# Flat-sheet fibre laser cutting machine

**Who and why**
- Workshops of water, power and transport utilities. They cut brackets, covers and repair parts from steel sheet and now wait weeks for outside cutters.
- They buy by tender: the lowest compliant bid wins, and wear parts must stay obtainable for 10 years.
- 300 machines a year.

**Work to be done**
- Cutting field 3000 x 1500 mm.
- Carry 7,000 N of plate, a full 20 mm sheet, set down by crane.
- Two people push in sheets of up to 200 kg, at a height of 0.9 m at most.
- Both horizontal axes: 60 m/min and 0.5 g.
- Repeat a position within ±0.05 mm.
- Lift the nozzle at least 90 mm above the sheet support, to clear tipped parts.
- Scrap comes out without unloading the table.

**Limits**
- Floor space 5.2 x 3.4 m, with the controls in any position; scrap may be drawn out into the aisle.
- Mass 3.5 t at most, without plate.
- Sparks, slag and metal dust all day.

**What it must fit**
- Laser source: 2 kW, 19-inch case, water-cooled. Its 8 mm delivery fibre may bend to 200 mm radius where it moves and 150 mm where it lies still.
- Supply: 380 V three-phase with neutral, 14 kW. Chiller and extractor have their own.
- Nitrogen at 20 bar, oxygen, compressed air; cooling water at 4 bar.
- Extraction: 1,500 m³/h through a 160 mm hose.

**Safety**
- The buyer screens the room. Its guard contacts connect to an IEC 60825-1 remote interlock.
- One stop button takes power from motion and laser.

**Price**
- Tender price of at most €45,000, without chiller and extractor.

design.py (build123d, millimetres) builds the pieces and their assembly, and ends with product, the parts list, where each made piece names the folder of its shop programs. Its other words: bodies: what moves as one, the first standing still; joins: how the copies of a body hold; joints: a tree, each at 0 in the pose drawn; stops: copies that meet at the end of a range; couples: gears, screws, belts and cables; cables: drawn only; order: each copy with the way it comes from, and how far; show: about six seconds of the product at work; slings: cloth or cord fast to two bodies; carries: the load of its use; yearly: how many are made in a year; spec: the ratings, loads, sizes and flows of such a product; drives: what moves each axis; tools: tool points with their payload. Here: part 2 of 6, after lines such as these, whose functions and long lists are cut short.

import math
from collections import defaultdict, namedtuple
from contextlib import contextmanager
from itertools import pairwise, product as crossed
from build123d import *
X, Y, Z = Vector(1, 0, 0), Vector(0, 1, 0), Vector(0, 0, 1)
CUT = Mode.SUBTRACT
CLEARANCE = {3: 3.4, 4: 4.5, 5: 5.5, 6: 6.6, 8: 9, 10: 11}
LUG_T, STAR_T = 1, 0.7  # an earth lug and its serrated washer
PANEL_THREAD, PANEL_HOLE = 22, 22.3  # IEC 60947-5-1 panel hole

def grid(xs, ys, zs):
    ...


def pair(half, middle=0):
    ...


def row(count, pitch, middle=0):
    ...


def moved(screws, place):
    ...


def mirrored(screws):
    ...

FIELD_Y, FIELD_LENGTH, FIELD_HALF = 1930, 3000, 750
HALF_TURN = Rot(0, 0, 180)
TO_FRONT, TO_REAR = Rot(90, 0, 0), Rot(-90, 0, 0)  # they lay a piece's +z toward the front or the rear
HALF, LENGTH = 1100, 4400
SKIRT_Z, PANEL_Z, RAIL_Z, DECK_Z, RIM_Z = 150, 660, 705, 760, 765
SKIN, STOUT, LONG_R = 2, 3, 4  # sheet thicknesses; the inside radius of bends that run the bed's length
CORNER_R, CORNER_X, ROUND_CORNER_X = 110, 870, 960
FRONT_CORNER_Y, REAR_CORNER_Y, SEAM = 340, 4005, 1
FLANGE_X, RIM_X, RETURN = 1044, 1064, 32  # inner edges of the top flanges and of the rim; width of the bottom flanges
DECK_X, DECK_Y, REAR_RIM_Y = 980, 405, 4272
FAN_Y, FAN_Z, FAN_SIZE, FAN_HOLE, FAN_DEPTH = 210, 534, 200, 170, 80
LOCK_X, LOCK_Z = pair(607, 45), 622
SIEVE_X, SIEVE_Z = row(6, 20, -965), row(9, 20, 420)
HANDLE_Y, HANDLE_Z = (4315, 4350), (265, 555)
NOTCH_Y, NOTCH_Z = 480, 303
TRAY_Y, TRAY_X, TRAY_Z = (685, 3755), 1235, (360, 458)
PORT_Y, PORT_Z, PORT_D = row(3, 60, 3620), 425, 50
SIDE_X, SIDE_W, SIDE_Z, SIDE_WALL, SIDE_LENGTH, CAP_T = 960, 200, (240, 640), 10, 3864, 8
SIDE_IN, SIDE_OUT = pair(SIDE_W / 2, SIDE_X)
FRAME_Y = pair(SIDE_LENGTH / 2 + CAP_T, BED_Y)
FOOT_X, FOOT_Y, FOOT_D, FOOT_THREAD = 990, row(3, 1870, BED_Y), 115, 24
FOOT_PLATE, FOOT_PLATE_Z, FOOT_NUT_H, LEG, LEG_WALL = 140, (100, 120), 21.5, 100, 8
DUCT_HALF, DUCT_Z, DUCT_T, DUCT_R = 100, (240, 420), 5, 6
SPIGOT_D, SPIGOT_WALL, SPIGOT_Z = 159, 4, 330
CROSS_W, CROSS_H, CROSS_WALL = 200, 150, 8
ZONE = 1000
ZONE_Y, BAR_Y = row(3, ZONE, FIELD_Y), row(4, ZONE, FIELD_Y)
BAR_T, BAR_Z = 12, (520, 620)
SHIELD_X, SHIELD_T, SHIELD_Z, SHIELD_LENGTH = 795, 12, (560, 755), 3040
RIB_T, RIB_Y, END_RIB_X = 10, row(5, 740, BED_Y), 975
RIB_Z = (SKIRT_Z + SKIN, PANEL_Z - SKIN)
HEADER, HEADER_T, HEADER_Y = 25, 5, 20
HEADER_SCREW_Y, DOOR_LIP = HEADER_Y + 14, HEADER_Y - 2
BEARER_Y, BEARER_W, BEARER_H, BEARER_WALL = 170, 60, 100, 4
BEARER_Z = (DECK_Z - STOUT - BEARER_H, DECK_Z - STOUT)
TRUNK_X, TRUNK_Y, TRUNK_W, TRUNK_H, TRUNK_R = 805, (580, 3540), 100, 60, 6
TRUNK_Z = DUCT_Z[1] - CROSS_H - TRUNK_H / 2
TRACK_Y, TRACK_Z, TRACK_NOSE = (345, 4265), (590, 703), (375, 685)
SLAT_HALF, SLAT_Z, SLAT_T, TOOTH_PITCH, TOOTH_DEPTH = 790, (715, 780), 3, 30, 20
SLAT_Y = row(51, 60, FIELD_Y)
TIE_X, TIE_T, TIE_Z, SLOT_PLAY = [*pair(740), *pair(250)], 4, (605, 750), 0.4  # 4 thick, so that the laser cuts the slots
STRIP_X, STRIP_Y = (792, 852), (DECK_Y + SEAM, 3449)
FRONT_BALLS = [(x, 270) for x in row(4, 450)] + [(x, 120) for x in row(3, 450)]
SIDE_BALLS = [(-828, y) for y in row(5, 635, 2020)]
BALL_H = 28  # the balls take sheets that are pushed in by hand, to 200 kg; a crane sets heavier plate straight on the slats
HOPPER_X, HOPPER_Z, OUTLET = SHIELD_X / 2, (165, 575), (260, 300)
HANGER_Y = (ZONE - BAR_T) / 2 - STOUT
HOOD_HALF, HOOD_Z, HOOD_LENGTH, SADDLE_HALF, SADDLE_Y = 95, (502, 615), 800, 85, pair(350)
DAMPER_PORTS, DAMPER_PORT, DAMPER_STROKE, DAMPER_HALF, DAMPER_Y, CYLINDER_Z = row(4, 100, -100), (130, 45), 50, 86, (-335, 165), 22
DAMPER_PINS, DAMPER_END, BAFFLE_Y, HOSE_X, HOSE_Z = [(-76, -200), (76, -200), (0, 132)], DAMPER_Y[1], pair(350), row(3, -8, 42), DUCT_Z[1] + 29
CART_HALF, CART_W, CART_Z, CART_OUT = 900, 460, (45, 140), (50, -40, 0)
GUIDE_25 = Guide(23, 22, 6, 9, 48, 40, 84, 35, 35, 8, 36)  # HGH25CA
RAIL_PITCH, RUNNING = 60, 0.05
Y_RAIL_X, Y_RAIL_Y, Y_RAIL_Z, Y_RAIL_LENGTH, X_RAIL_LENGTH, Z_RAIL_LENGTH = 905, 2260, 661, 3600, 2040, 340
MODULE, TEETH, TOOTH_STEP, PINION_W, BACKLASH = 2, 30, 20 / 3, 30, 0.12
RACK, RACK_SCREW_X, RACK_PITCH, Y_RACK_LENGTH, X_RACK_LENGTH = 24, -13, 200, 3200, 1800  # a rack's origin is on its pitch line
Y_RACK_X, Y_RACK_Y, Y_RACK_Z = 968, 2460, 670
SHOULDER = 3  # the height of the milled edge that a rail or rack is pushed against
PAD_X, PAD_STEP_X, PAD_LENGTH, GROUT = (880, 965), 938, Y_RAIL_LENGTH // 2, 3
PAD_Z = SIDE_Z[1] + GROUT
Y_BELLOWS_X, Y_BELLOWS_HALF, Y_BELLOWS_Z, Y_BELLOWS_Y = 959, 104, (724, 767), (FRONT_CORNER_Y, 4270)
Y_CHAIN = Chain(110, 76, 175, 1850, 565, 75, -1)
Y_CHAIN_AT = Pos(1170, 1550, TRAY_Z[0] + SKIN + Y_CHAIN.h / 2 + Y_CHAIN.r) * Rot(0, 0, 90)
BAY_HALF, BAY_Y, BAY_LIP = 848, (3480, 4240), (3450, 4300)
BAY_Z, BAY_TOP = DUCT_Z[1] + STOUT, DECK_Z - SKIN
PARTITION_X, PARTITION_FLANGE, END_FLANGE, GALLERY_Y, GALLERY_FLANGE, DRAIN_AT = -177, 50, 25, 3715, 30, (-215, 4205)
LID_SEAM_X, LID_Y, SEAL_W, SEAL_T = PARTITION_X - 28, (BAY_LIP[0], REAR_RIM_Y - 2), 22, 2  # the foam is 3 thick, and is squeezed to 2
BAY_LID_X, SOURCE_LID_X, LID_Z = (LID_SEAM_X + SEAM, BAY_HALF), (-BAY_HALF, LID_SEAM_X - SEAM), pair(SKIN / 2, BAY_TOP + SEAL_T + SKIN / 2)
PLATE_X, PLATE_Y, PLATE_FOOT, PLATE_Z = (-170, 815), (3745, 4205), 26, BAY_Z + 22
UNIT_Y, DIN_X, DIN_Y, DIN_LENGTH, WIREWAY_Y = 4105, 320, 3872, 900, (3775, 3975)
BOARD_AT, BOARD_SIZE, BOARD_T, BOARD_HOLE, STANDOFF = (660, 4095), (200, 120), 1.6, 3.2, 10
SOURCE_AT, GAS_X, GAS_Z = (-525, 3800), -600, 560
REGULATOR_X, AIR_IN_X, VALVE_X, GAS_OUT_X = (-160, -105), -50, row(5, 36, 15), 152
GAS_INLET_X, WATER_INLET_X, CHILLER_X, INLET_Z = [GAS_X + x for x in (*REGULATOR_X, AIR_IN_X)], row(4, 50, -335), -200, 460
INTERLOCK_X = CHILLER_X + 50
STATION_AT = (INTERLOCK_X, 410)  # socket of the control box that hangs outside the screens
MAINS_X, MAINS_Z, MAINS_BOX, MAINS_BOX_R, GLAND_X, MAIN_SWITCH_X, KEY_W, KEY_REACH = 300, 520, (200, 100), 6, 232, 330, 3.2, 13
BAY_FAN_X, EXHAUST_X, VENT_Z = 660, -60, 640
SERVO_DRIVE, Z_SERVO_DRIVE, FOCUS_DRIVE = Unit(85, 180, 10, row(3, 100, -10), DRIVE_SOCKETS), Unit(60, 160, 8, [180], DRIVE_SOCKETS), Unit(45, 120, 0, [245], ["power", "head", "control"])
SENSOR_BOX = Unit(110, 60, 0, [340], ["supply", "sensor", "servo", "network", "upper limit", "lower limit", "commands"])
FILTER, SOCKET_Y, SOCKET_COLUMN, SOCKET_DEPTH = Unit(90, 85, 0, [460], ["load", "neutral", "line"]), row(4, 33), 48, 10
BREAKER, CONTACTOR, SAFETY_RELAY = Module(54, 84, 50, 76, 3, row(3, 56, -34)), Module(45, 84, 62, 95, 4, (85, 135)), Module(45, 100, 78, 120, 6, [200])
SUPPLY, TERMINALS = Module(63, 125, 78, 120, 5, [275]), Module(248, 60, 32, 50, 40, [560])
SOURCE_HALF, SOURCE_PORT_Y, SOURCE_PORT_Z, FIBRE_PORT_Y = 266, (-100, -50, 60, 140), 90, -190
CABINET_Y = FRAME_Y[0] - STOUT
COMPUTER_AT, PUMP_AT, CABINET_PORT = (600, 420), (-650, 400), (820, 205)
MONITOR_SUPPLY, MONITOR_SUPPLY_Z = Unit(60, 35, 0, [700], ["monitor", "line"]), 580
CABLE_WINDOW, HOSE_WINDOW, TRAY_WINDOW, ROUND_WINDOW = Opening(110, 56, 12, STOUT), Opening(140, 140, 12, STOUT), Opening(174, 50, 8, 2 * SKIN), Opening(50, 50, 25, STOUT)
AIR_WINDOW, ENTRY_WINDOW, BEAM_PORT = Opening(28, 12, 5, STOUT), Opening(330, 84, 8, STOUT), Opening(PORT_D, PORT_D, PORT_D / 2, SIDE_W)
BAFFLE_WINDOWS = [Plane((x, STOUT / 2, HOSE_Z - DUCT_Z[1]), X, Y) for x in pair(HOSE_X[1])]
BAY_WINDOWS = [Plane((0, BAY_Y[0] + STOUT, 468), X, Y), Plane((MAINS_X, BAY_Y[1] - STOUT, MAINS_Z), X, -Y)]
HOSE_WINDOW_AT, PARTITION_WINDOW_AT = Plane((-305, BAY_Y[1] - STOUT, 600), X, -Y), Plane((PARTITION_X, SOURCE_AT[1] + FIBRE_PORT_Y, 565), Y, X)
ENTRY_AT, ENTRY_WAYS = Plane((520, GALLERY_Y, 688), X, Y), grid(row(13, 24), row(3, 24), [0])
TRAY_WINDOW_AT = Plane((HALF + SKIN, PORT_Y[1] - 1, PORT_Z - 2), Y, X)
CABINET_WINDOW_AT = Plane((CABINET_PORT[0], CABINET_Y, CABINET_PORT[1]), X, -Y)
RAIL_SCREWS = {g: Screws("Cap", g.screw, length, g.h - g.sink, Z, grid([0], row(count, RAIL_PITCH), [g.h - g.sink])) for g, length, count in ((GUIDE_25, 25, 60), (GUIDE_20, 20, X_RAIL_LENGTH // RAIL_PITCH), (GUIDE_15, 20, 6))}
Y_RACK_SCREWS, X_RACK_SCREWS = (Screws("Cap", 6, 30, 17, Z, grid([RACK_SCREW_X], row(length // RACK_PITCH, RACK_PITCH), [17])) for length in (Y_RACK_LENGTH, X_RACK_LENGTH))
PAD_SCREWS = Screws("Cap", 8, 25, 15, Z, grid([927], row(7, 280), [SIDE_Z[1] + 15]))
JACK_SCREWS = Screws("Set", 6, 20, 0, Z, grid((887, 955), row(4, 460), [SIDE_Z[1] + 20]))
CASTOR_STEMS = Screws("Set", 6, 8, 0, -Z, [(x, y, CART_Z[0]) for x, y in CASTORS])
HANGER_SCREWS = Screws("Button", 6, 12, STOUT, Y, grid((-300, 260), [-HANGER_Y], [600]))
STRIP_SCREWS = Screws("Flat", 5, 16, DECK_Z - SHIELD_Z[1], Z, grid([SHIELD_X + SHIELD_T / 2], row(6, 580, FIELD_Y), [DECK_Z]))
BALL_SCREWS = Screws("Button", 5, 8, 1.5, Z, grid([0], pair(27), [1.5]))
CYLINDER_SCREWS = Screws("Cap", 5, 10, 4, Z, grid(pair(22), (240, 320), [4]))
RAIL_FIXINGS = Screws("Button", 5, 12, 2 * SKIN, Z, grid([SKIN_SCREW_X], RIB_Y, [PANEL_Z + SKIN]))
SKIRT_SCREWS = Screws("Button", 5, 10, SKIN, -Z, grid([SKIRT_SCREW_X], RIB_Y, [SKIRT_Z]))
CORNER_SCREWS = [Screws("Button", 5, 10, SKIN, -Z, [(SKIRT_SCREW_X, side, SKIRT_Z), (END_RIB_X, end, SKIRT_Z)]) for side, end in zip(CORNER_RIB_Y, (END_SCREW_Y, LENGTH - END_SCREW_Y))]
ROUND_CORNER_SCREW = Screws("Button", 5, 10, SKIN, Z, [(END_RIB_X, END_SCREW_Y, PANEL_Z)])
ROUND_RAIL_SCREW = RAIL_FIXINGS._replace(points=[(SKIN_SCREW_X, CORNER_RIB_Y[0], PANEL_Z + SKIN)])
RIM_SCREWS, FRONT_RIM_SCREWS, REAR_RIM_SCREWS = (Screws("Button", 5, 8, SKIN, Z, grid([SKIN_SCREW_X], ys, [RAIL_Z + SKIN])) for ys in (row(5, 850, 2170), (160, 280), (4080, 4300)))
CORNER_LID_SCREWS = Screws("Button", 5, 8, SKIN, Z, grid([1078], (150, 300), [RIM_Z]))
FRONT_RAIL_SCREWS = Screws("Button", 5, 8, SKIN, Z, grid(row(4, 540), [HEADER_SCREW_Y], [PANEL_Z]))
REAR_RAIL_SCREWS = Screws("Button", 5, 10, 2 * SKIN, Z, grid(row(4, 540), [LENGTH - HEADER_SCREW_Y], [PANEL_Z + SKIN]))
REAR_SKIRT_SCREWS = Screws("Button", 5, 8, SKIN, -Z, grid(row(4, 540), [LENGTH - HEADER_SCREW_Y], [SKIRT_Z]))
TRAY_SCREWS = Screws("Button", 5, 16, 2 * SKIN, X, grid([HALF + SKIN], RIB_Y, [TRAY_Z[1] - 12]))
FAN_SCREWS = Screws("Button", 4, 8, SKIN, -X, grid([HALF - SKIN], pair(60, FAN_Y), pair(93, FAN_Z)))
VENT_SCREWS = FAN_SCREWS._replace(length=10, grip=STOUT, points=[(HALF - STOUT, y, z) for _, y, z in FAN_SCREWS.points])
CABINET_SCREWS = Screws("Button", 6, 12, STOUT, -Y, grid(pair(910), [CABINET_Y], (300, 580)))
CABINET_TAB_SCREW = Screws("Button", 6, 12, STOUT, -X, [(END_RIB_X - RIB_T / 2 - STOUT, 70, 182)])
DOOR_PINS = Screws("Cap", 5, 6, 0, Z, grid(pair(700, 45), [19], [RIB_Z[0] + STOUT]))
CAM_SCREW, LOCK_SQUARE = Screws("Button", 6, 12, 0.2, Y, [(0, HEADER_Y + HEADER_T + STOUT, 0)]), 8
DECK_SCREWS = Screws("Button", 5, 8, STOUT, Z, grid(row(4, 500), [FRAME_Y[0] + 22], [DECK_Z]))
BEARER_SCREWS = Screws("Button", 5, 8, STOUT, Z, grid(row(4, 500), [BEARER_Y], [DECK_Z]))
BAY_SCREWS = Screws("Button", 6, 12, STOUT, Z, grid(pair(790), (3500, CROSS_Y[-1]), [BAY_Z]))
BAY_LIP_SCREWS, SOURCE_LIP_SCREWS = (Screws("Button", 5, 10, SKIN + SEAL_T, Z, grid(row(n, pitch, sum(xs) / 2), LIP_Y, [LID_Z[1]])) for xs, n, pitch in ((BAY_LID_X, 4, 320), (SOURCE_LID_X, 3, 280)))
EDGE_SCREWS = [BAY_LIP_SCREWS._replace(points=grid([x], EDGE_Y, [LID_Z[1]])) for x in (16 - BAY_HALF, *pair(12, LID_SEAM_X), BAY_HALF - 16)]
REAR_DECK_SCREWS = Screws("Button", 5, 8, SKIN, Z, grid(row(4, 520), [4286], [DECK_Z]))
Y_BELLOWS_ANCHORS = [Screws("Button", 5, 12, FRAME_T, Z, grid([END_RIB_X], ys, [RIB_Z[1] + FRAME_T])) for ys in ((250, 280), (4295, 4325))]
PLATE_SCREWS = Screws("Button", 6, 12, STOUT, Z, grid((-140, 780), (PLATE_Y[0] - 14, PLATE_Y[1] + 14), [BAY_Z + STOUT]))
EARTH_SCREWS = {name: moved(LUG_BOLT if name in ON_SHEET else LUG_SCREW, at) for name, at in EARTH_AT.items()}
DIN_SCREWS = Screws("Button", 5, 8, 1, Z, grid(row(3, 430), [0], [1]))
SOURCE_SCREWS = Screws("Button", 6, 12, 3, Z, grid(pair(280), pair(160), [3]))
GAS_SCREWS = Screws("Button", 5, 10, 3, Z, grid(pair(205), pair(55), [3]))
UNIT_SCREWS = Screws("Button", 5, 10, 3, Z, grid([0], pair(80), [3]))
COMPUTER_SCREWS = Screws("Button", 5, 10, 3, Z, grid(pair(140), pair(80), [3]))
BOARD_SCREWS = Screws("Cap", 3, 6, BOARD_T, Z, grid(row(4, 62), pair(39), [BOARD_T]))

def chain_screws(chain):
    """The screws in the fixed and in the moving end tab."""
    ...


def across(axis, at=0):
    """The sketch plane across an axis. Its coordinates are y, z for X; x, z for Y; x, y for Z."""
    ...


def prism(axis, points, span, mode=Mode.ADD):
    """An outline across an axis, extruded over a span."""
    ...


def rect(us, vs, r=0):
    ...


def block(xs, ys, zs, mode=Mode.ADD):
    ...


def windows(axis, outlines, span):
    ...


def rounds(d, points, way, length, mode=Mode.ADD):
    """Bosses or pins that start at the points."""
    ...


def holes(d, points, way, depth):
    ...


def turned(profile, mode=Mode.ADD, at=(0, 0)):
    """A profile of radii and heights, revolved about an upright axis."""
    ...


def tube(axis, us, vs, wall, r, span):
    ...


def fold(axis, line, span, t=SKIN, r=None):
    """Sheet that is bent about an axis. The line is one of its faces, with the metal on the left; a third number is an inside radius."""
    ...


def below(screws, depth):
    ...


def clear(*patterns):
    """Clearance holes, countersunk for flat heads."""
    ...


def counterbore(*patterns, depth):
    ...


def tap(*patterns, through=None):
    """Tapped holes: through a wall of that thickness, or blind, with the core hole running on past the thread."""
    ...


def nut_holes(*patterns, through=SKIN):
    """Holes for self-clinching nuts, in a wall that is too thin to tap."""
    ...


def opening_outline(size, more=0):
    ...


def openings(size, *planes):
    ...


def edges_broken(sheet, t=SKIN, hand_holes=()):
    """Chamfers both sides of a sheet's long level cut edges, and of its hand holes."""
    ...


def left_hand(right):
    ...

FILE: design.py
def make_duct_baffle():
    """Two of them close the ridge between a zone's hoppers, so that its gate draws through their slots."""
    apex = HOPPER_Z[1] - DUCT_Z[1] - 9
    half = round(apex * (HOPPER_X - OUTLET[0] / 2) / (HOPPER_Z[1] - HOPPER_Z[0]))
    with BuildPart() as part:
        prism("Y", [(-half, 0), (half, 0), (0, apex, 3)], pair(STOUT / 2))
        openings(AIR_WINDOW, *BAFFLE_WINDOWS)
    return part.part


def duct_cap(bore):
    with BuildPart() as part:
        prism("Y", rect(pair(DUCT_HALF), DUCT_Z, DUCT_R + DUCT_T), (0, CAP_T))
        if bore:
            holes(bore, [(0, 0, SPIGOT_Z)], Y, CAP_T)
    return part.part


def make_duct_cap():
    return duct_cap(0)


def make_outlet_cap():
    return duct_cap(SPIGOT_D - 2 * SPIGOT_WALL)


def make_duct_spigot():
    with BuildPart() as part:
        with BuildSketch():
            Circle(SPIGOT_D / 2)
            Circle(SPIGOT_D / 2 - SPIGOT_WALL, mode=CUT)
        extrude(amount=LENGTH - FRAME_Y[1] + 40)
    return part.part


def cross_member(tapped):
    with BuildPart() as part:
        tube("X", pair(CROSS_W / 2), (DUCT_Z[1] - CROSS_H, DUCT_Z[1]), CROSS_WALL, 2 * CROSS_WALL, (DUCT_HALF, SIDE_IN))
        if tapped:
            x, y, _ = BAY_SCREWS.points[-2]
            holes(BAY_SCREWS.d, grid([x], row(3, y - BAR_Y[-1]), [DUCT_Z[1]]), -Z, CROSS_WALL)
    return part.part


def make_cross_member():
    return cross_member(False)


def make_bay_cross_member():
    return cross_member(True)


def make_cross_bar():
    xs = [s * HOPPER_X + t * x for s in (1, -1) for t in (1, -1) for x, _, _ in HANGER_SCREWS.points]
    with BuildPart() as part:
        block(pair(SIDE_IN), pair(BAR_T / 2), BAR_Z)
        holes(HANGER_SCREWS.d, grid(xs, [-BAR_T / 2], [HANGER_SCREWS.points[0][2]]), Y, BAR_T)
    return part.part


def make_bed_shield():
    with BuildPart() as part:
        block(pair(SHIELD_T / 2), pair(SHIELD_LENGTH / 2), SHIELD_Z)
        windows("X", [rect(pair(BAR_T / 2 + 0.25, y - FIELD_Y), BAR_Z) for y in BAR_Y], pair(SHIELD_T))
        tap(moved(STRIP_SCREWS, Pos(-SHIELD_X - SHIELD_T / 2, -FIELD_Y, 0)))
    return part.part


def make_leg():
    with BuildPart() as part:
        tube("Z", pair(LEG / 2), pair(LEG / 2), LEG_WALL, 2 * LEG_WALL, (0, SIDE_Z[0] - FOOT_PLATE_Z[1]))
    return part.part


def make_foot_plate():
    thick = FOOT_PLATE_Z[1] - FOOT_PLATE_Z[0]
    with BuildPart() as part:
        with BuildSketch():
            RectangleRounded(FOOT_PLATE, FOOT_PLATE, 10)
        extrude(amount=thick)
        holes(FOOT_THREAD, [(0, 0, 0)], Z, thick)
    return part.part


def make_rail_pad():
    """Seats and reference shoulders of the Y rail and the rack. No mill here takes the whole bed, so the four pads are milled first, brought into one line
    and plane on their jack screws with straightedge and level, grouted, and then bolted down"""
    rail_edge, rack_edge, step, crest = Y_RAIL_X + GUIDE_25.w / 2, Y_RACK_X + MODULE - RACK, Y_RAIL_Z + SHOULDER, Y_RACK_Z + SHOULDER
    with BuildPart() as part:
        prism("Y", [(PAD_X[0], PAD_Z), (PAD_X[1], PAD_Z), (PAD_X[1], Y_RACK_Z), (rack_edge, Y_RACK_Z), (rack_edge, crest), (PAD_STEP_X, crest), (PAD_STEP_X, step),
                    (rail_edge, step), (rail_edge, Y_RAIL_Z), (PAD_X[0], Y_RAIL_Z)], pair(PAD_LENGTH / 2))
        rail = RAIL_SCREWS[GUIDE_25]
        tap(rail._replace(points=grid([Y_RAIL_X], row(len(rail.points) // 2, RAIL_PITCH), [Y_RAIL_Z + rail.grip])))
        tap(Y_RACK_SCREWS._replace(points=grid([Y_RACK_X + RACK_SCREW_X], row(PAD_LENGTH // RACK_PITCH, RACK_PITCH), [Y_RACK_Z + Y_RACK_SCREWS.grip])))
        counterbore(PAD_SCREWS, depth=step - SIDE_Z[1] - PAD_SCREWS.grip)
        holes(JACK_SCREWS.d, below(JACK_SCREWS, JACK_SCREWS.length), Z, crest - SIDE_Z[1])
    return part.part


def make_pad_grout():
    """It takes up the bow of the side beam."""
    with BuildPart() as part:
        block(PAD_X, pair(PAD_LENGTH / 2), (SIDE_Z[1], PAD_Z))
        clear(PAD_SCREWS)
        holes(JACK_SCREWS.d, JACK_SCREWS.points, -Z, JACK_SCREWS.length)
    return part.part


def make_bellows_track():
    """The inner feet of the Y bellows slide on its edge over their whole travel, and it keeps sparks off the rail."""
    (front, back), (low, top) = TRACK_Y, TRACK_Z
    with BuildPart() as part:
        prism("X", [(front, TRACK_NOSE[1], 3), (*TRACK_NOSE, 5), (TRACK_NOSE[0], low), (back, low, 3), (back, top, 3), (front, top, 3)], pair(STOUT / 2))
        windows("X", [rect(pair(BAR_T / 2 + 1, y), (BAR_Z[0], BAR_Z[1] + 1)) for y in BAR_Y], pair(STOUT))
    return part.part


def make_deck_bearer():
    """Carries the front deck between its two rows of balls."""
    with BuildPart() as part:
        tube("X", pair(BEARER_W / 2, BEARER_Y), BEARER_Z, BEARER_WALL, 2 * BEARER_WALL, pair(END_RIB_X + RIB_T / 2 - SEAM))
        tap(BEARER_SCREWS, through=BEARER_WALL)
    return part.part


def make_cable_trunk():
    """Takes the lines between the bay and the front over the scrap carts."""
    with BuildPart() as part:
        tube("Y", pair(TRUNK_W / 2, TRUNK_X), pair(TRUNK_H / 2, TRUNK_Z), SKIN, TRUNK_R, TRUNK_Y)
    return part.part


def make_side_rib():
    (low, top), out, home = RIB_Z, HALF - SKIN, Pos(0, -RIB_Y[0], 0)
    with BuildPart() as part:
        prism("Y", [(SIDE_OUT, low), (out, low, LONG_R + 1), (out, top, LONG_R + 1), (FLANGE_X, top), (FLANGE_X, SIDE_Z[1] + 1), (SIDE_OUT, SIDE_Z[1] + 1, 5)], pair(RIB_T / 2))
        tap(*(moved(s._replace(points=s.points[:1]), home) for s in (RAIL_FIXINGS, SKIRT_SCREWS, TRAY_SCREWS)))
    return part.part


def end_rib(ys, end):
    """Carries the skin beyond the frame; the window lets air and cables pass."""
    home = Pos(-END_RIB_X, 0, 0)
    with BuildPart() as part:
        prism("X", rect(ys, RIB_Z, 4), pair(RIB_T / 2))
        windows("X", [rect((ys[0] + 50, ys[1] - 50), (RIB_Z[0] + 60, RIB_Z[1] - 50), 20)], pair(RIB_T))
        tap(moved(CORNER_SCREWS[end]._replace(points=CORNER_SCREWS[end].points[1:]), home), moved(Y_BELLOWS_ANCHORS[end], home))
        if end == 0:
            tap(moved(ROUND_CORNER_SCREW, home))
            tap(moved(CABINET_TAB_SCREW, home), through=RIB_T)
            windows("X", [rect(pair(BEARER_W / 2, BEARER_Y), BEARER_Z)], pair(RIB_T))
    return part.part


def make_front_rib():
    return end_rib((2 * SKIN, FRAME_Y[0]), 0)


def make_rear_rib():
    return end_rib((FRAME_Y[1], LENGTH - 2 * SKIN), 1)


HEADERS_AT = [Pos(0, HEADER_Y, RIB_Z[1]) * Rot(0, 180, 0), Pos(0, LENGTH - HEADER_Y, RIB_Z[1]) * Rot(180, 0, 0), Pos(0, LENGTH - HEADER_Y, RIB_Z[0]) * HALF_TURN]


def make_header():
    with BuildPart() as part:
        prism("X", [(0, 0), (0, HEADER), (HEADER_T, HEADER), (HEADER_T, HEADER_T), (HEADER, HEADER_T), (HEADER, 0)], pair(END_RIB_X - RIB_T / 2))
        tap(moved(FRONT_RAIL_SCREWS, HEADERS_AT[0].inverse()), through=HEADER_T)
    return part.part


def make_levelling_foot():
    with BuildPart() as part:
        turned([(0, 0), (FOOT_D / 2, 0), (FOOT_D / 2, 18, 6), (22, 32), (FOOT_THREAD / 2, 38), (FOOT_THREAD / 2, 160), (0, 160)])
        with BuildSketch(across("Z", 38)):
            RegularPolygon(18, 6, major_radius=False)
        extrude(amount=18)
    return part.part


# ================================================================ table
HOPPER_RIMS = [reach - STOUT * math.sin(math.atan2(HOPPER_Z[1] - HOPPER_Z[0], reach - outlet / 2)) - RUNNING for reach, outlet in zip((HOPPER_X, HANGER_Y), OUTLET)]


def hopper_half(slotted):
    """One of the two folded halves of a slag funnel."""
    low, top = HOPPER_Z
    with BuildPart() as room:
        for axis, rim, outlet, mode in zip("YX", HOPPER_RIMS, OUTLET, (Mode.ADD, Mode.INTERSECT)):
            prism(axis, [(-outlet / 2, low), (outlet / 2, low), (rim, top), (-rim, top)], pair(ZONE), mode)
        fillet([e for e in room.edges() if e.bounding_box().size.Z > 1], STOUT)
        split(bisect_by=Plane.YZ, keep=Keep.BOTTOM)
    walls = [f for f in room.faces() if f.bounding_box().size.Z > 1 and f.center().X < -1]
    with BuildPart() as part:
        add(Solid.thicken(Shell(walls), STOUT))
        if slotted:
            wall = min(walls, key=lambda f: abs(f.center().Y))
            with BuildSketch(Plane(wall.center(), x_dir=Y, z_dir=wall.normal_at())):
                with Locations((0, -130)), GridLocations(50, 0, 12, 1):
                    SlotOverall(100, 25, rotation=90)
            extrude(amount=2 * STOUT, both=True, mode=CUT)
    return part.part


def make_inner_hopper_half():
    return hopper_half(True)


def make_outer_hopper_half():
    return hopper_half(False)


def make_hopper_hanger():
    with BuildPart() as part:
        block(pair(HOPPER_X - 10), (-HANGER_Y - STOUT, -HANGER_Y), (HOPPER_Z[1] - 15, BAR_Z[1]))
        clear(HANGER_SCREWS)
    return part.part


def make_ridge_hood():
    """A roof over a zone's fume slots: beam and slag strike it, and the fume is drawn in under its eaves. It lifts off."""
    with BuildPart() as part:
        fold("Y", [(-HOOD_HALF, HOOD_Z[0]), (0, HOOD_Z[1]), (HOOD_HALF, HOOD_Z[0])], pair(HOOD_LENGTH / 2), STOUT)
    return part.part


def make_hood_saddle():
    """It sits astride the ridge between two hoppers."""
    (eave, apex), (low, top), ridge = HOOD_Z, HOPPER_Z, HOPPER_X - HOPPER_RIMS[0]
    foot = apex - (apex - eave) * SADDLE_HALF / HOOD_HALF
    wall = ridge + (HOPPER_RIMS[0] - OUTLET[0] / 2) * (top - foot) / (top - low)
    with BuildPart() as part:
        prism("Y", [(-SADDLE_HALF, foot), (-wall, foot), (-ridge, top), (-ridge, top + 4), (ridge, top + 4), (ridge, top), (wall, foot), (SADDLE_HALF, foot), (0, apex, 2 * STOUT)], pair(STOUT / 2))
    return part.part


def make_damper():
    with BuildPart() as part:
        block(pair(DAMPER_HALF), (DAMPER_Y[0], DAMPER_END - 2 * STOUT), (0, STOUT))
        fold("X", [(0, 0), (DAMPER_END, 0), (DAMPER_END, CYLINDER_Z + 13)], pair(20), STOUT)
        windows("Z", [rect(pair(DAMPER_PORT[0] / 2), pair(DAMPER_PORT[1] / 2, y - DAMPER_STROKE), 5) for y in DAMPER_PORTS], (0, STOUT))
        windows("Z", [rect(pair(4, x), (y - DAMPER_STROKE - 4, y + 4), 4) for x, y in DAMPER_PINS], (0, STOUT))
        holes(CLEARANCE[6], [(0, DAMPER_END, CYLINDER_Z)], -Y, STOUT)
    return part.part


def make_shoulder_screw():
    with BuildPart() as part:
        turned([(0, -7), (2.5, -7), (2.5, 0), (3.5, 0), (3.5, 4), (5.5, 4), (5.5, 6.7), (0, 6.7)])  # DIN 923 M5 x 4
    return part.part


def make_cylinder_barrel():
    with BuildPart() as part:
        block(pair(13), (225, 335), (0, CYLINDER_Z + 13))
        block(pair(29), (230, 330), (0, CYLINDER_SCREWS.grip))
        clear(CYLINDER_SCREWS)
        holes(6 + RUNNING, [(0, 225, CYLINDER_Z)], Y, 20)
        holes(16 + RUNNING, [(0, 245, CYLINDER_Z)], Y, DAMPER_STROKE + 10)
    return part.part


def make_cylinder_rod():
    with BuildPart() as part:
        rounds(6, [(0, DAMPER_END - 11, CYLINDER_Z)], Y, 245 - DAMPER_END + 11)
        rounds(11, [(0, DAMPER_END, CYLINDER_Z)], Y, 5)
        rounds(16, [(0, 245, CYLINDER_Z)], Y, 10)
    return part.part


def make_slat_tie():
    with BuildPart() as part:
        block(pair(TIE_T / 2), pair(FIELD_LENGTH / 2 + 18), TIE_Z)
        windows("X", [rect(pair((SLAT_T + 1) / 2, y - FIELD_Y), (SLAT_Z[0] + 10, SLAT_Z[1])) for y in SLAT_Y], pair(TIE_T))
        windows("X", [rect(pair(BAR_T / 2 + STOUT + SLOT_PLAY, y - FIELD_Y), BAR_Z) for y in BAR_Y], pair(TIE_T))
        nut_holes(moved(EARTH_SCREWS["table"], Pos(-TIE_X[-1], -FIELD_Y, 0)), through=TIE_T)
    return part.part


def make_slat():
    height, tips = SLAT_Z[1] - SLAT_Z[0], row(52, TOOTH_PITCH)
    root = height - TOOTH_DEPTH
    teeth = [p for x in tips for p in ((x - TOOTH_PITCH / 2, root), (x - 1, height), (x + 1, height))]
    with BuildPart() as part:
        prism("Y", [(-SLAT_HALF, 0), (-SLAT_HALF, root), *teeth, (tips[-1] + TOOTH_PITCH / 2, root), (SLAT_HALF, root), (SLAT_HALF, 0)], pair(SLAT_T / 2))
        windows("Y", [rect(pair((TIE_T + SLOT_PLAY) / 2, x), (-1, 10)) for x in TIE_X], pair(SLAT_T))
    return part.part


def edge_strip(side):
    with BuildPart() as part:
        block([side * x for x in STRIP_X], STRIP_Y, (SHIELD_Z[1], DECK_Z))
        clear(STRIP_SCREWS if side > 0 else mirrored(STRIP_SCREWS))
        if side < 0:
            tap(*(moved(BALL_SCREWS, Pos(*at, DECK_Z)) for at in SIDE_BALLS), through=DECK_Z - SHIELD_Z[1])
    return part.part


def make_right_edge_strip():
    return edge_strip(1)


def make_left_edge_strip():
    return edge_strip(-1)


def make_ball_unit():
    with BuildPart() as part:
        prism("Z", [(0, -42, 7), (24, 0, 19), (0, 42, 7), (-24, 0, 19)], (0, BALL_SCREWS.grip))
        turned([(0, 0), (18, 0), (18, 19, 5), (11, 22), (0, 22)])
        with Locations((0, 0, BALL_H - 12.5)):
            Sphere(12.5)
        clear(BALL_SCREWS)
    return part.part


CART_GRIP_Z = CART_Z[1] - 27
CART_GRIPS = grid(pair(CART_HALF), [0], [CART_GRIP_Z])


def scrap_cart_sheet():
    (low, top), half, bend = CART_Z, CART_W / 2, 2 * STOUT
    with BuildPart() as part:
        fold("X", [(-half, top), (-half, low), (half, low), (half, top)], pair(CART_HALF - bend), STOUT)
        fold("Y", [(-CART_HALF, top), (-CART_HALF, low), (CART_HALF, low), (CART_HALF, top)], pair(half - bend), STOUT)
        windows("X", [rect(pair(60), pair(13, CART_GRIP_Z), 13)], pair(CART_HALF))
        nut_holes(CASTOR_STEMS, through=STOUT)
    return part.part


def make_scrap_cart():
    return edges_broken(scrap_cart_sheet(), STOUT, CART_GRIPS)


def make_castor():
    with BuildPart() as part:
        rounds(40, [(-14, -9, 20)], Y, 18)
        prism("Y", [(-21, 13), (-7, 13), (16, CART_Z[0]), (-16, CART_Z[0])], pair(12))
        rounds(6, [(0, 0, CART_Z[0])], Z, 8)
    return part.part


# ================================================================ skin of the bed
BEND = 2 * SKIN  # a bend's outside radius


def side_channel(zs, ys, lower, upper, r=SKIN):
    """A web on the right side of the bed with flanges that reach in to lower and upper."""
    fold("Y", [(lower, zs[0]), (HALF, zs[0]), (HALF, zs[1]), (upper, zs[1])], ys, SKIN, r)


def end_channel(zs, xs, lower, upper, rear=False):
    """The same at the front or the rear; lower and upper are the flanges' widths."""
    line = [(upper, zs[1]), (0, zs[1]), (0, zs[0]), (lower, zs[0])]
    fold("X", [(LENGTH - y, z) for y, z in line[::-1]] if rear else line, xs)


def round_wall(start, zs):
    """The rolled front right corner: full height in the roll, and between the bends of the flanges elsewhere."""
    corner = (HALF, 0, CORNER_R - SKIN)
    fold("Z", [(start, 0), corner, (HALF, FRONT_CORNER_Y)], (zs[0] + BEND, zs[1] - BEND))
    fold("Z", [(HALF - CORNER_R - 2, 0), corner, (HALF, CORNER_R + 2)], zs)


ROUND_FLANGE_Y = (CORNER_R + 5, FRONT_CORNER_Y)
PANEL_Y = (FRONT_CORNER_Y + SEAM, REAR_CORNER_Y - SEAM)


def side_panel(right):
    with BuildPart() as part:
        side_channel((SKIRT_Z, PANEL_Z), PANEL_Y, HALF - RETURN, FLANGE_X, LONG_R)
        clear(RAIL_FIXINGS, SKIRT_SCREWS)
        if right:
            windows("X", [rect((FRONT_CORNER_Y - 10, NOTCH_Y), (SKIRT_Z - 10, NOTCH_Z), 4)], (FLANGE_X, HALF))
            clear(TRAY_SCREWS)
            openings(TRAY_WINDOW, TRAY_WINDOW_AT)
    return part.part


def make_right_side_panel():
    return edges_broken(side_panel(True))


def make_left_side_panel():
    return edges_broken(left_hand(side_panel(False)))


def driver_holes(screws):
    holes(11, [(x, y, RAIL_Z) for x, y, _ in screws.points], -Z, SKIN)


def make_right_side_rail():
    """The fixed rail between panel and rim."""
    with BuildPart() as part:
        side_channel((PANEL_Z, RAIL_Z), PANEL_Y, FLANGE_X, FLANGE_X, LONG_R)
        clear(RAIL_FIXINGS)
        driver_holes(RAIL_FIXINGS)
        nut_holes(RIM_SCREWS)
    return part.part


def make_left_side_rail():
    return left_hand(make_right_side_rail())


def rim(start):
    with BuildPart() as part:
        side_channel((RAIL_Z, RIM_Z), (start or BEND + 1, LENGTH - BEND - 1), FLANGE_X, RIM_X, LONG_R)
        ends = [(HALF, start)] if start else [(RIM_X, 0), (HALF, 0)]
        fold("Z", [*ends, (HALF, LENGTH), (RIM_X, LENGTH)], (RAIL_Z + LONG_R + SKIN, RIM_Z - LONG_R - SKIN))
        clear(RIM_SCREWS, REAR_RIM_SCREWS, *([] if start else [FRONT_RIM_SCREWS]))
    return part.part


def make_right_rim():
    return edges_broken(rim(PANEL_Y[0]))


def make_left_rim():
    return edges_broken(left_hand(rim(0)))


def make_round_corner():
    with BuildPart() as part:
        round_wall(ROUND_CORNER_X, (SKIRT_Z, PANEL_Z))
        side_channel((SKIRT_Z, PANEL_Z), ROUND_FLANGE_Y, HALF - RETURN, FLANGE_X)
        end_channel((SKIRT_Z, PANEL_Z), (ROUND_CORNER_X, HALF - CORNER_R - 5), RETURN, RETURN)
        windows("X", [rect(pair(FAN_HOLE / 2, FAN_Y), pair(FAN_HOLE / 2, FAN_Z), 4)], (HALF - SKIN, HALF))
        clear(CORNER_SCREWS[0], ROUND_CORNER_SCREW, ROUND_RAIL_SCREW, FAN_SCREWS, EARTH_SCREWS["corner"])
    return part.part


def filter_grille(depth):
    """A louvred grille with a filter mat; a deep one holds a fan."""
    with BuildPart() as part:
        prism("X", rect(pair(FAN_SIZE / 2, FAN_Y), pair(FAN_SIZE / 2, FAN_Z), 6), (HALF, HALF + 14))
        prism("X", rect(pair(FAN_HOLE / 2 - 1, FAN_Y), pair(FAN_HOLE / 2 - 1, FAN_Z), 5), (HALF - depth, HALF))
        windows("X", [rect(pair(FAN_HOLE / 2 - 5, FAN_Y), pair(3, z)) for z in row(13, 13, FAN_Z)], (HALF - 10, HALF + 14))
        if depth > 10:
            holes(150, [(HALF - depth, FAN_Y, FAN_Z)], X, depth - 8)
        tap(FAN_SCREWS, through=9)
    return part.part


def make_filter_fan():
    return filter_grille(FAN_DEPTH)


def make_exhaust_filter():
    return filter_grille(STOUT)


def make_front_rail():
    low = RIB_Z[1]
    with BuildPart() as part:
        round_wall(SEAM - CORNER_X, (PANEL_Z, RAIL_Z))
        side_channel((PANEL_Z, RAIL_Z), ROUND_FLANGE_Y, FLANGE_X, FLANGE_X)
        end_channel((low, RAIL_Z), (SEAM - CORNER_X, ROUND_CORNER_X - SEAM), 48, 24)
        block((ROUND_CORNER_X + 2, HALF - CORNER_R), (0, SKIN), (PANEL_Z, RAIL_Z))
        clear(FRONT_RAIL_SCREWS, ROUND_RAIL_SCREW)
        driver_holes(ROUND_RAIL_SCREW)
        nut_holes(FRONT_RIM_SCREWS)
    return part.part

def make_corner_rim():
    zs = (RAIL_Z, RIM_Z - SKIN)
    with BuildPart() as part:
        round_wall(DECK_X, zs)
        block((DECK_X, HALF - CORNER_R), (0, SKIN), zs)
        side_channel(zs, ROUND_FLANGE_Y, FLANGE_X, RIM_X)
        clear(FRONT_RIM_SCREWS)
        nut_holes(CORNER_LID_SCREWS)
    return part.part


def make_corner_lid():
    with BuildPart() as part:
        prism("Z", [(DECK_X, 0, 2), (HALF, 0, CORNER_R), (HALF, FRONT_CORNER_Y - 4), (DECK_X, FRONT_CORNER_Y - 4, 2)], (RIM_Z - SKIN, RIM_Z))
        clear(CORNER_LID_SCREWS)
    return part.part


def square_corner(rear):
    """A teal corner, drawn on the right."""
    zs = (SKIRT_Z, RAIL_Z)
    line = [(HALF, REAR_CORNER_Y), (HALF, LENGTH), (CORNER_X, LENGTH)] if rear else [(CORNER_X, 0), (HALF, 0), (HALF, FRONT_CORNER_Y)]
    with BuildPart() as part:
        fold("Z", line, (zs[0] + BEND, zs[1] - BEND))
        side_channel(zs, (REAR_CORNER_Y, LENGTH - BEND - 1) if rear else (BEND + 1, FRONT_CORNER_Y), HALF - RETURN, FLANGE_X)
        end_channel(zs, (CORNER_X, FLANGE_X - 4), RETURN, 24, rear)
        block((FLANGE_X - 1, HALF - BEND - 2), (LENGTH - SKIN, LENGTH) if rear else (0, SKIN), zs)
        clear(CORNER_SCREWS[rear])
        nut_holes(REAR_RIM_SCREWS if rear else FRONT_RIM_SCREWS)
        if rear:
            windows("X", [rect(HANDLE_Y, HANDLE_Z, 6)], (HALF - SKIN, HALF))
        else:
            holes(8, [(-x, 0, z) for i, x in enumerate(SIEVE_X) for k, z in enumerate(SIEVE_Z) if (i + k) % 2], Y, SKIN)
    return part.part


def make_front_corner():
    return left_hand(square_corner(False))


def make_right_rear_corner():
    return square_corner(True)


def make_left_rear_corner():
    return left_hand(square_corner(True))


def make_front_door():
    """Stands on two pins, is held by two quarter-turn locks, and lifts out."""
    xs, zs, lip = (SEAM - CORNER_X, ROUND_CORNER_X - SEAM), (RIB_Z[0] + STOUT, RIB_Z[1] - SEAM), DOOR_LIP
    with BuildPart() as part:
        end_channel(zs, (xs[0] + BEND, xs[1] - BEND), RETURN, lip)
        fold("Z", [(xs[0], lip), (xs[0], 0), (xs[1], 0), (xs[1], lip)], (zs[0] + BEND, zs[1] - BEND))
        holes(PANEL_HOLE, grid(LOCK_X, [0], [LOCK_Z]), Y, SKIN)
        holes(10, DOOR_PINS.points, Z, SKIN)
    return part.part


def make_door_seal():
    """Foam, as it lies when the locks have drawn the door's lip a third into it."""
    lip = RIB_Z[1] - SEAM
    with BuildPart() as part:
        block((SEAM - CORNER_X + BEND, ROUND_CORNER_X - SEAM - BEND), (HEADER_Y - 3, HEADER_Y), (RIB_Z[1] - 12, RIB_Z[1]))
        block(pair(HALF), (0, DOOR_LIP), (lip - SKIN, lip), CUT)
    return part.part


def make_door_lock():
    with BuildPart() as part:
        rounds(28, [(0, 0, 0)], Z, 4)
        rounds(PANEL_THREAD, [(0, 0, 0)], -Z, DOOR_LIP)
        rounds(14, [(0, 0, 0)], -Z, HEADER_Y + HEADER_T)
        block(pair(LOCK_SQUARE / 2), pair(LOCK_SQUARE / 2), (CAM_SCREW.grip - CAM_SCREW.points[0][1], 0))
        block(pair(1.5), pair(7), (0, 4), CUT)
        tap(moved(CAM_SCREW, Rot(-90, 0, 0)), through=14)
    return part.part


def make_lock_cam():
    with BuildPart() as part:
        prism("Y", rect(pair(9), (-9, 28), 5), (HEADER_Y + HEADER_T, HEADER_Y + HEADER_T + STOUT))
        windows("Y", [rect(pair(LOCK_SQUARE / 2 + 0.15), pair(LOCK_SQUARE / 2 + 0.15))], (0, 2 * HEADER_Y))
    return part.part


def make_front_cabinet():
    """Floor and back wall of the compartment behind the door."""
    low, back, half, top = RIB_Z[0], FRAME_Y[0], END_RIB_X - RIB_T / 2, DECK_Z - STOUT
    with BuildPart() as part:
        fold("X", [(BEND + 1, low), (back, low), (back, SIDE_Z[1])], pair(half - 2 * STOUT), STOUT)
        fold("X", [(back, SIDE_Z[0]), (back, top - STOUT), (back + 36, top - STOUT)], pair(STRIP_X[1] - 4), STOUT)
        fold("Y", [(-half, low + 48), (-half, low), (half, low), (half, low + 48)], (36, back - 12), STOUT)
        clear(CABINET_SCREWS, CABINET_TAB_SCREW, mirrored(CABINET_TAB_SCREW))
        nut_holes(*CABINET_NUTS, through=STOUT)
        openings(ROUND_WINDOW, CABINET_WINDOW_AT)
    return part.part


def on_wall(at):
    return Pos(at[0], CABINET_Y, at[1]) * Rot(90, 0, 0)


MONITOR_SUPPLY_AT = on_wall((*MONITOR_SUPPLY.xs, MONITOR_SUPPLY_Z)) * Rot(0, 0, 90)
CABINET_NUTS = [DOOR_PINS, DECK_SCREWS, moved(COMPUTER_SCREWS, on_wall(COMPUTER_AT)), moved(UNIT_SCREWS, on_wall(PUMP_AT)), moved(UNIT_SCREWS, MONITOR_SUPPLY_AT), EARTH_SCREWS["cabinet"]]
FRONT_BALLS_AT = [Pos(*at, DECK_Z) * Rot(0, 0, 90) for at in FRONT_BALLS]
DECK_NUTS = [moved(BALL_SCREWS, at) for at in FRONT_BALLS_AT]


def make_front_deck():
    with BuildPart() as part:
        fold("X", [(Y_BELLOWS_Y[0] - 4, DECK_Z), (0, DECK_Z), (0, RAIL_Z)], (SEAM - RIM_X, DECK_X - SEAM), STOUT)
        fold("X", [(DECK_Y, DECK_Z - 45), (DECK_Y, DECK_Z), (100, DECK_Z)], pair(STRIP_X[1]), STOUT)
        clear(DECK_SCREWS, BEARER_SCREWS)
        nut_holes(*DECK_NUTS, through=STOUT)
    return part.part


HAND_HOLE_AT = (GAS_X + sum(REGULATOR_X) / 2, LENGTH, GAS_Z)


def rear_panel_sheet():
    with BuildPart() as part:
        end_channel((SKIRT_Z, PANEL_Z), pair(CORNER_X - SEAM), 48, 48, True)
        clear(REAR_RAIL_SCREWS, REAR_SKIRT_SCREWS, EARTH_SCREWS["panel"])
        holes(SPIGOT_D + 6, [(0, LENGTH, SPIGOT_Z)], -Y, SKIN)
        holes(PANEL_HOLE, grid([*GAS_INLET_X, *WATER_INLET_X, CHILLER_X, INTERLOCK_X], [LENGTH], [INLET_Z]) + grid((GLAND_X, MAIN_SWITCH_X), [LENGTH], [MAINS_Z]) + [(STATION_AT[0], LENGTH, STATION_AT[1])], -Y, SKIN)
        keyway, hand_hole = rect(pair(KEY_W / 2, MAIN_SWITCH_X), (MAINS_Z - KEY_REACH, MAINS_Z)), rect(pair(70, HAND_HOLE_AT[0]), pair(45, GAS_Z), 12)  # for the regulators' knobs
        windows("Y", [keyway, hand_hole, *(rect(pair(60, x), pair(4, z), 4) for x in (EXHAUST_X, *pair(70, BAY_FAN_X)) for z in row(7, 22, MAINS_Z))], (LENGTH - SKIN, LENGTH))
    return part.part


def make_rear_panel():
    return edges_broken(rear_panel_sheet(), hand_holes=[HAND_HOLE_AT])


def make_mains_box():
    """Closes gland and main switch in, from the rear panel to the switchgear's room."""
    with BuildPart() as part:
        tube("Y", pair(MAINS_BOX[0] / 2, MAINS_X), pair(MAINS_BOX[1] / 2, MAINS_Z), STOUT, MAINS_BOX_R, (BAY_Y[1] + SEAL_T, LENGTH - SKIN))
    return part.part


def make_mains_seal():
    with BuildPart() as part:
        tube("Y", pair(MAINS_BOX[0] / 2 + 5, MAINS_X), pair(MAINS_BOX[1] / 2 + 5, MAINS_Z), 13, 14, (BAY_Y[1], BAY_Y[1] + SEAL_T))
    return part.part


def make_rear_rail():
    with BuildPart() as part:
        end_channel((PANEL_Z, RAIL_Z), pair(CORNER_X - SEAM), 48, 24, True)
        clear(REAR_RAIL_SCREWS)
    return part.part


def make_rear_rim():
    with BuildPart() as part:
        fold("X", [(LENGTH, RAIL_Z), (LENGTH, DECK_Z), (REAR_RIM_Y, DECK_Z)], pair(RIM_X - SEAM))
        clear(REAR_DECK_SCREWS)
    return part.part


def chain_tray_sheet():
    low, top = TRAY_Z
    with BuildPart() as part:
        fold("Y", [(HALF, top), (HALF, low), (TRAY_X, low), (TRAY_X, top)], TRAY_Y, SKIN, LONG_R)
        clear(TRAY_SCREWS)
        openings(TRAY_WINDOW, TRAY_WINDOW_AT)
        nut_holes(moved(chain_screws(Y_CHAIN)[0], Y_CHAIN_AT))
    return part.part


def make_chain_tray():
    return edges_broken(chain_tray_sheet())


# ================================================================ electrical bay and front compartment
def in_bay(at):
    return Pos(*at, BAY_Z)


def on_plate(at):
    return Pos(*at, PLATE_Z)


def vent_at(x):
    """Takes a filter grille from the side of the bed to the bay's back wall."""
    return Pos(x, BAY_Y[1], VENT_Z) * Rot(0, 0, 90) * Pos(-HALF, -FAN_Y, -FAN_Z)


UNITS_AT = [on_plate((x, UNIT_Y)) for unit in (SERVO_DRIVE, Z_SERVO_DRIVE, FOCUS_DRIVE, SENSOR_BOX, FILTER) for x in unit.xs]
STRIPS_AT = [on_plate((DIN_X, y)) for y in (DIN_Y, *WIREWAY_Y)]
BOARD, GAS_PANEL = Pos(*BOARD_AT, PLATE_Z + STANDOFF), Pos(GAS_X, BAY_Y[1], GAS_Z) * TO_REAR
BAY_PORT_X, BAY_PORT_Y, BAY_PORT_R = BAY_HALF - 80, (PORT_Y[0] - 27, PORT_Y[-1] + 25), 10
TUB_NUTS = [BAY_LIP_SCREWS, SOURCE_LIP_SCREWS, REAR_DECK_SCREWS, PLATE_SCREWS, moved(SOURCE_SCREWS, in_bay(SOURCE_AT)), moved(GAS_SCREWS, GAS_PANEL)]
PLATE_NUTS = [*(moved(UNIT_SCREWS, at) for at in UNITS_AT), *(moved(DIN_SCREWS, at) for at in STRIPS_AT), EARTH_SCREWS["plate"]]


def make_bay_tub():
    low, top = DUCT_Z[1], BAY_TOP - STOUT
    with BuildPart() as part:
        fold("X", [(BAY_LIP[0], top), (BAY_Y[0], top), (BAY_Y[0], low), (BAY_Y[1], low), (BAY_Y[1], top), (BAY_LIP[1], top)], pair(BAY_HALF), STOUT)
        windows("Z", [rect((BAY_PORT_X, BAY_HALF + 20), BAY_PORT_Y, BAY_PORT_R)], (low, BAY_Z))
        holes(12, [(*DRAIN_AT, low)], Z, STOUT)
        windows("Y", [rect(pair(FAN_HOLE / 2, x), pair(FAN_HOLE / 2, VENT_Z), 4) for x in (BAY_FAN_X, EXHAUST_X)], (BAY_Y[1] - STOUT, BAY_Y[1]))
        openings(CABLE_WINDOW, *BAY_WINDOWS)
        openings(HOSE_WINDOW, HOSE_WINDOW_AT)
        clear(BAY_SCREWS, *(moved(VENT_SCREWS, vent_at(x)) for x in (BAY_FAN_X, EXHAUST_X)))
        nut_holes(*TUB_NUTS, through=STOUT)
    return part.part


def bay_wall(x, flange):
    """A wall from the tub's front to its back, welded all round. Its right face is at x, and its top flange, which carries a lid, reaches to the left."""
    (front, back), knee = (BAY_Y[0] + STOUT, BAY_Y[1] - STOUT), BAY_Z + 60
    fold("Y", [(x, knee), (x, BAY_TOP), (x - flange, BAY_TOP)], (front, back), STOUT)
    prism("X", [(front, BAY_Z, 4), (back, BAY_Z, 4), (back, knee), (front, knee)], (x - STOUT, x))


def bay_end_wall(notched):
    with BuildPart() as part:
        bay_wall(BAY_HALF, END_FLANGE)
        nut_holes(EDGE_SCREWS[-1], through=STOUT)
        if notched:
            windows("X", [rect(BAY_PORT_Y, (BAY_Z - 20, BAY_Z + 50), BAY_PORT_R)], (BAY_HALF - STOUT, BAY_HALF))
    return part.part


def make_bay_end_wall():
    return bay_end_wall(True)


def make_source_end_wall():
    return left_hand(bay_end_wall(False))


def make_bay_partition():
    with BuildPart() as part:
        bay_wall(PARTITION_X, PARTITION_FLANGE)
        openings(HOSE_WINDOW, PARTITION_WINDOW_AT)
        nut_holes(*EDGE_SCREWS[1:3], through=STOUT)
    return part.part


def make_gallery_wall():
    right = BAY_HALF - STOUT
    with BuildPart() as part:
        fold("X", [(GALLERY_Y, BAY_Z), (GALLERY_Y, BAY_TOP), (GALLERY_Y - GALLERY_FLANGE, BAY_TOP)], (PARTITION_X, BAY_HALF - END_FLANGE - 0.5), STOUT)
        block((PARTITION_X, right), (GALLERY_Y - STOUT, GALLERY_Y), (BAY_Z, BAY_TOP - 3 * STOUT))
        openings(ENTRY_WINDOW, ENTRY_AT)
    return part.part


entered = []  # the diameter of each cable that leaves the switchgear's room, in the order of the ways


def make_cable_entry():
    """Each way that is used has an insert that grips its cable; the others are blind."""
    with BuildPart() as part:
        extrude(opening_outline(ENTRY_WINDOW, 5), amount=3, dir=Z)
        extrude(opening_outline(ENTRY_WINDOW), amount=12, dir=-Z)
        for d, (x, y, _) in zip(entered, ENTRY_WAYS):
            holes(d, [(x, y, 3)], -Z, 15)
    return part.part


def make_notch_trim():
    def notch(more):
        left, (front, back), r = BAY_PORT_X - more, pair((BAY_PORT_Y[1] - BAY_PORT_Y[0]) / 2 + more, sum(BAY_PORT_Y) / 2), BAY_PORT_R + more
        return [(left, front, r), (BAY_HALF - STOUT - 1, front), (BAY_HALF - STOUT - 1, back), (left, back, r)]

    with BuildPart() as part:
        prism("Z", notch(0), (DUCT_Z[1], BAY_Z))
        prism("Z", notch(4), (BAY_Z, BAY_Z + 2))
        prism("Z", notch(-2), (DUCT_Z[1], BAY_Z + 2), CUT)
    return part.part


BAY_LID_SCREWS, SOURCE_LID_SCREWS = [BAY_LIP_SCREWS, *EDGE_SCREWS[2:]], [SOURCE_LIP_SCREWS, *EDGE_SCREWS[:2]]


def lid(xs, screws):
    with BuildPart() as part:
        prism("Z", rect(xs, LID_Y, 2), LID_Z)
        clear(*screws)
    return part.part


def bay_lid_sheet():
    return lid(BAY_LID_X, [*BAY_LID_SCREWS, EARTH_SCREWS["bay lid"]])


def make_bay_lid():
    return edges_broken(bay_lid_sheet())


def source_lid_sheet():
    return lid(SOURCE_LID_X, [*SOURCE_LID_SCREWS, EARTH_SCREWS["source lid"]])


def make_source_lid():
    return edges_broken(source_lid_sheet())


def lid_seal(xs, screws, rooms):
    """Foam under a lid's rim, as it lies when the screws are drawn down."""
    with BuildPart() as part:
        block(xs, LID_Y, (BAY_TOP, LID_Z[0]))
        windows("Z", [rect((xs[0] + SEAL_W, xs[1] - SEAL_W), ys) for ys in rooms], (BAY_TOP, LID_Z[0]))
        clear(*screws)
    return part.part


def make_bay_seal():
    strip = pair(SEAL_W / 2, GALLERY_Y - STOUT - GALLERY_FLANGE / 2)
    return lid_seal(BAY_LID_X, BAY_LID_SCREWS, [(LID_Y[0] + SEAL_W, strip[0]), (strip[1], LID_Y[1] - SEAL_W)])


def make_source_seal():
    return lid_seal(SOURCE_LID_X, SOURCE_LID_SCREWS, [(LID_Y[0] + SEAL_W, LID_Y[1] - SEAL_W)])


def make_electrical_plate():
    (front, back), foot = PLATE_Y, BAY_Z + STOUT
    with BuildPart() as part:
        fold("X", [(back + PLATE_FOOT, foot), (back, foot), (back, PLATE_Z), (front, PLATE_Z), (front, foot), (front - PLATE_FOOT, foot)], PLATE_X, STOUT)
        clear(PLATE_SCREWS)
        nut_holes(*PLATE_NUTS, through=STOUT)
        holes(3, [(x + BOARD_AT[0], y + BOARD_AT[1], PLATE_Z) for x, y, _ in BOARD_SCREWS.points], -Z, STOUT)
    return part.part


def socket_spots(unit):
    columns = row(math.ceil(len(unit.sockets) / len(SOCKET_Y)), SOCKET_COLUMN)
    return dict(zip(unit.sockets, crossed(columns, SOCKET_Y)))


def flanged_unit(unit):
    """A bought case on a two-screw flange, with keyed sockets on top."""
    width, height, fins = unit[:3]
    with BuildPart() as part:
        block(pair(width / 2), pair(90), (0, UNIT_SCREWS.grip))
        block(pair(width / 2), pair(70), (0, height))
        clear(UNIT_SCREWS)
        windows("Z", [rect(pair(9, x), pair(13, y), 2) for x, y in socket_spots(unit).values()], (height - SOCKET_DEPTH, height))
        if fins:
            windows("Y", [rect((width / 2 - 18, width / 2 + 1), pair(4, z)) for z in row(fins, 14, height / 2)], pair(70))
    return part.part


def make_servo_drive():
    return flanged_unit(SERVO_DRIVE)


def make_z_servo_drive():
    return flanged_unit(Z_SERVO_DRIVE)


def make_focus_drive():
    return flanged_unit(FOCUS_DRIVE)


def make_height_controller():
    return flanged_unit(SENSOR_BOX)


def make_mains_filter():
    return flanged_unit(FILTER)


def make_monitor_supply():
    return flanged_unit(MONITOR_SUPPLY)


LUG_END = (22, 0, LUG_T + STAR_T + 1.5)


def make_earth_lug():
    with BuildPart() as part:
        prism("Z", [(-6, -6, 5.9), (6, -6, 5.9), (12, -2.5), (12, 2.5), (6, 6, 5.9), (-6, 6, 5.9)], (STAR_T, STAR_T + LUG_T))
        rounds(5, [LUG_END], -X, 12)
        holes(6.4, [(0, 0, STAR_T)], Z, LUG_T)
    return part.part


def make_serrated_washer():
    with BuildPart() as part:
        turned(rect((3.2, 5.5), (0, STAR_T)))
    return part.part


def make_top_hat_rail():
    with BuildPart() as part:  # EN 60715 top-hat rail, 35 x 7.5
        fold("X", [(-17.5, 6.5), (-13.5, 6.5), (-13.5, 0), (13.5, 0), (13.5, 6.5), (17.5, 6.5)], pair(DIN_LENGTH / 2), 1, 0.8)
        clear(DIN_SCREWS)
    return part.part


def make_wireway():
    with BuildPart() as part:
        block(pair(DIN_LENGTH / 2), pair(20), (0, 60))
        block(pair(DIN_LENGTH), pair(19), (DIN_SCREWS.grip, 60), CUT)
        windows("Y", [rect(pair(7, x), (12, 61)) for x in row(29, 30)], pair(20))
        clear(DIN_SCREWS)
    return part.part


def din_module(module):
    """Switchgear that snaps onto the rail, with a terminal for each pole on both shoulders."""
    width, depth, shoulder, height, poles, _ = module
    with BuildPart() as part:
        block(pair(width / 2), pair(depth / 2), (7.5, shoulder))
        block(pair(width / 2), pair(depth / 2 - 16), (shoulder, height))
        for s in (1, -1):
            prism("X", [(s * y, z) for y, z in ((17.55, 7.5), (17.55, 6.45), (17, 6.45), (17.8, 4.5), (18.8, 4.5), (18.8, 22), (17.55, 22))], pair(min(width / 2, 10)))
            block(pair(width / 2), (s * 18.8, s * 20), (7.5, 22), CUT)
        holes(4.5, grid(row(poles, width / poles), pair(depth / 2 - 8), [shoulder]), -Z, 8)
    return part.part


def make_breaker():
    return din_module(BREAKER)


def make_control_breaker():
    return din_module(BREAKER)


def make_contactor():
    return din_module(CONTACTOR)


def make_safety_relay():
    return din_module(SAFETY_RELAY)


def make_power_supply():
    return din_module(SUPPLY)


def make_terminal_strip():
    return din_module(TERMINALS)


def make_relay_board():
    with BuildPart() as part:
        with BuildSketch():
            Rectangle(*BOARD_SIZE)
        extrude(amount=BOARD_T)
        holes(BOARD_HOLE, BOARD_SCREWS.points, -Z, BOARD_T)
    return part.part


def make_board_pillar():
    with BuildPart() as part:
        with BuildSketch():
            RegularPolygon(2.75, 6, major_radius=False)
        extrude(amount=STANDOFF)
        rounds(3, [(0, 0, 0)], -Z, 5)
        holes(3, [(0, 0, STANDOFF)], -Z, 6)
    return part.part


def make_laser_source():
    with BuildPart() as part:  # 19 inch case
        block(pair(SOURCE_HALF), pair(241.5), (0, 148))
        block(pair(292), pair(180), (0, SOURCE_SCREWS.grip))
        clear(SOURCE_SCREWS)
        rounds(30, [(SOURCE_HALF, FIBRE_PORT_Y, SOURCE_PORT_Z)], X, 20)
        rounds(20, grid([SOURCE_HALF], SOURCE_PORT_Y, [SOURCE_PORT_Z]), X, 20)
    return part.part


def make_gas_panel():
    with BuildPart() as part:
        block(pair(215), pair(65), (0, GAS_SCREWS.grip))
        block(pair(190), pair(25), (0, 40))
        rounds(44, grid(REGULATOR_X, [0], [40]), Z, 110)  # filter regulators
        for x in VALVE_X:  # solenoid valves: oxygen, nitrogen, three dampers
            block(pair(15, x), pair(20), (40, 105))
        block(pair(27, GAS_OUT_X), pair(25), (40, 140))  # proportional valve
        block(pair(9, 113.5), pair(20), (40, 105))  # dump valve for the dampers' air
        clear(GAS_SCREWS)
    return part.part


def make_computer():
    with BuildPart() as part:
        block(pair(150), pair(100), (0, COMPUTER_SCREWS.grip))
        block(pair(128), pair(100), (0, 80))
        windows("Y", [rect(pair(3, x), (68, 81)) for x in row(20, 12)], pair(100))
        clear(COMPUTER_SCREWS)
    return part.part


def make_oil_pump():
    with BuildPart() as part:
        block(pair(60), pair(90), (0, UNIT_SCREWS.grip))
        prism("Y", rect(pair(75), (3, 125), 15), (-68, 20))
        block(pair(60), (20, 68), (0, 110))
        clear(UNIT_SCREWS)
    return part.part
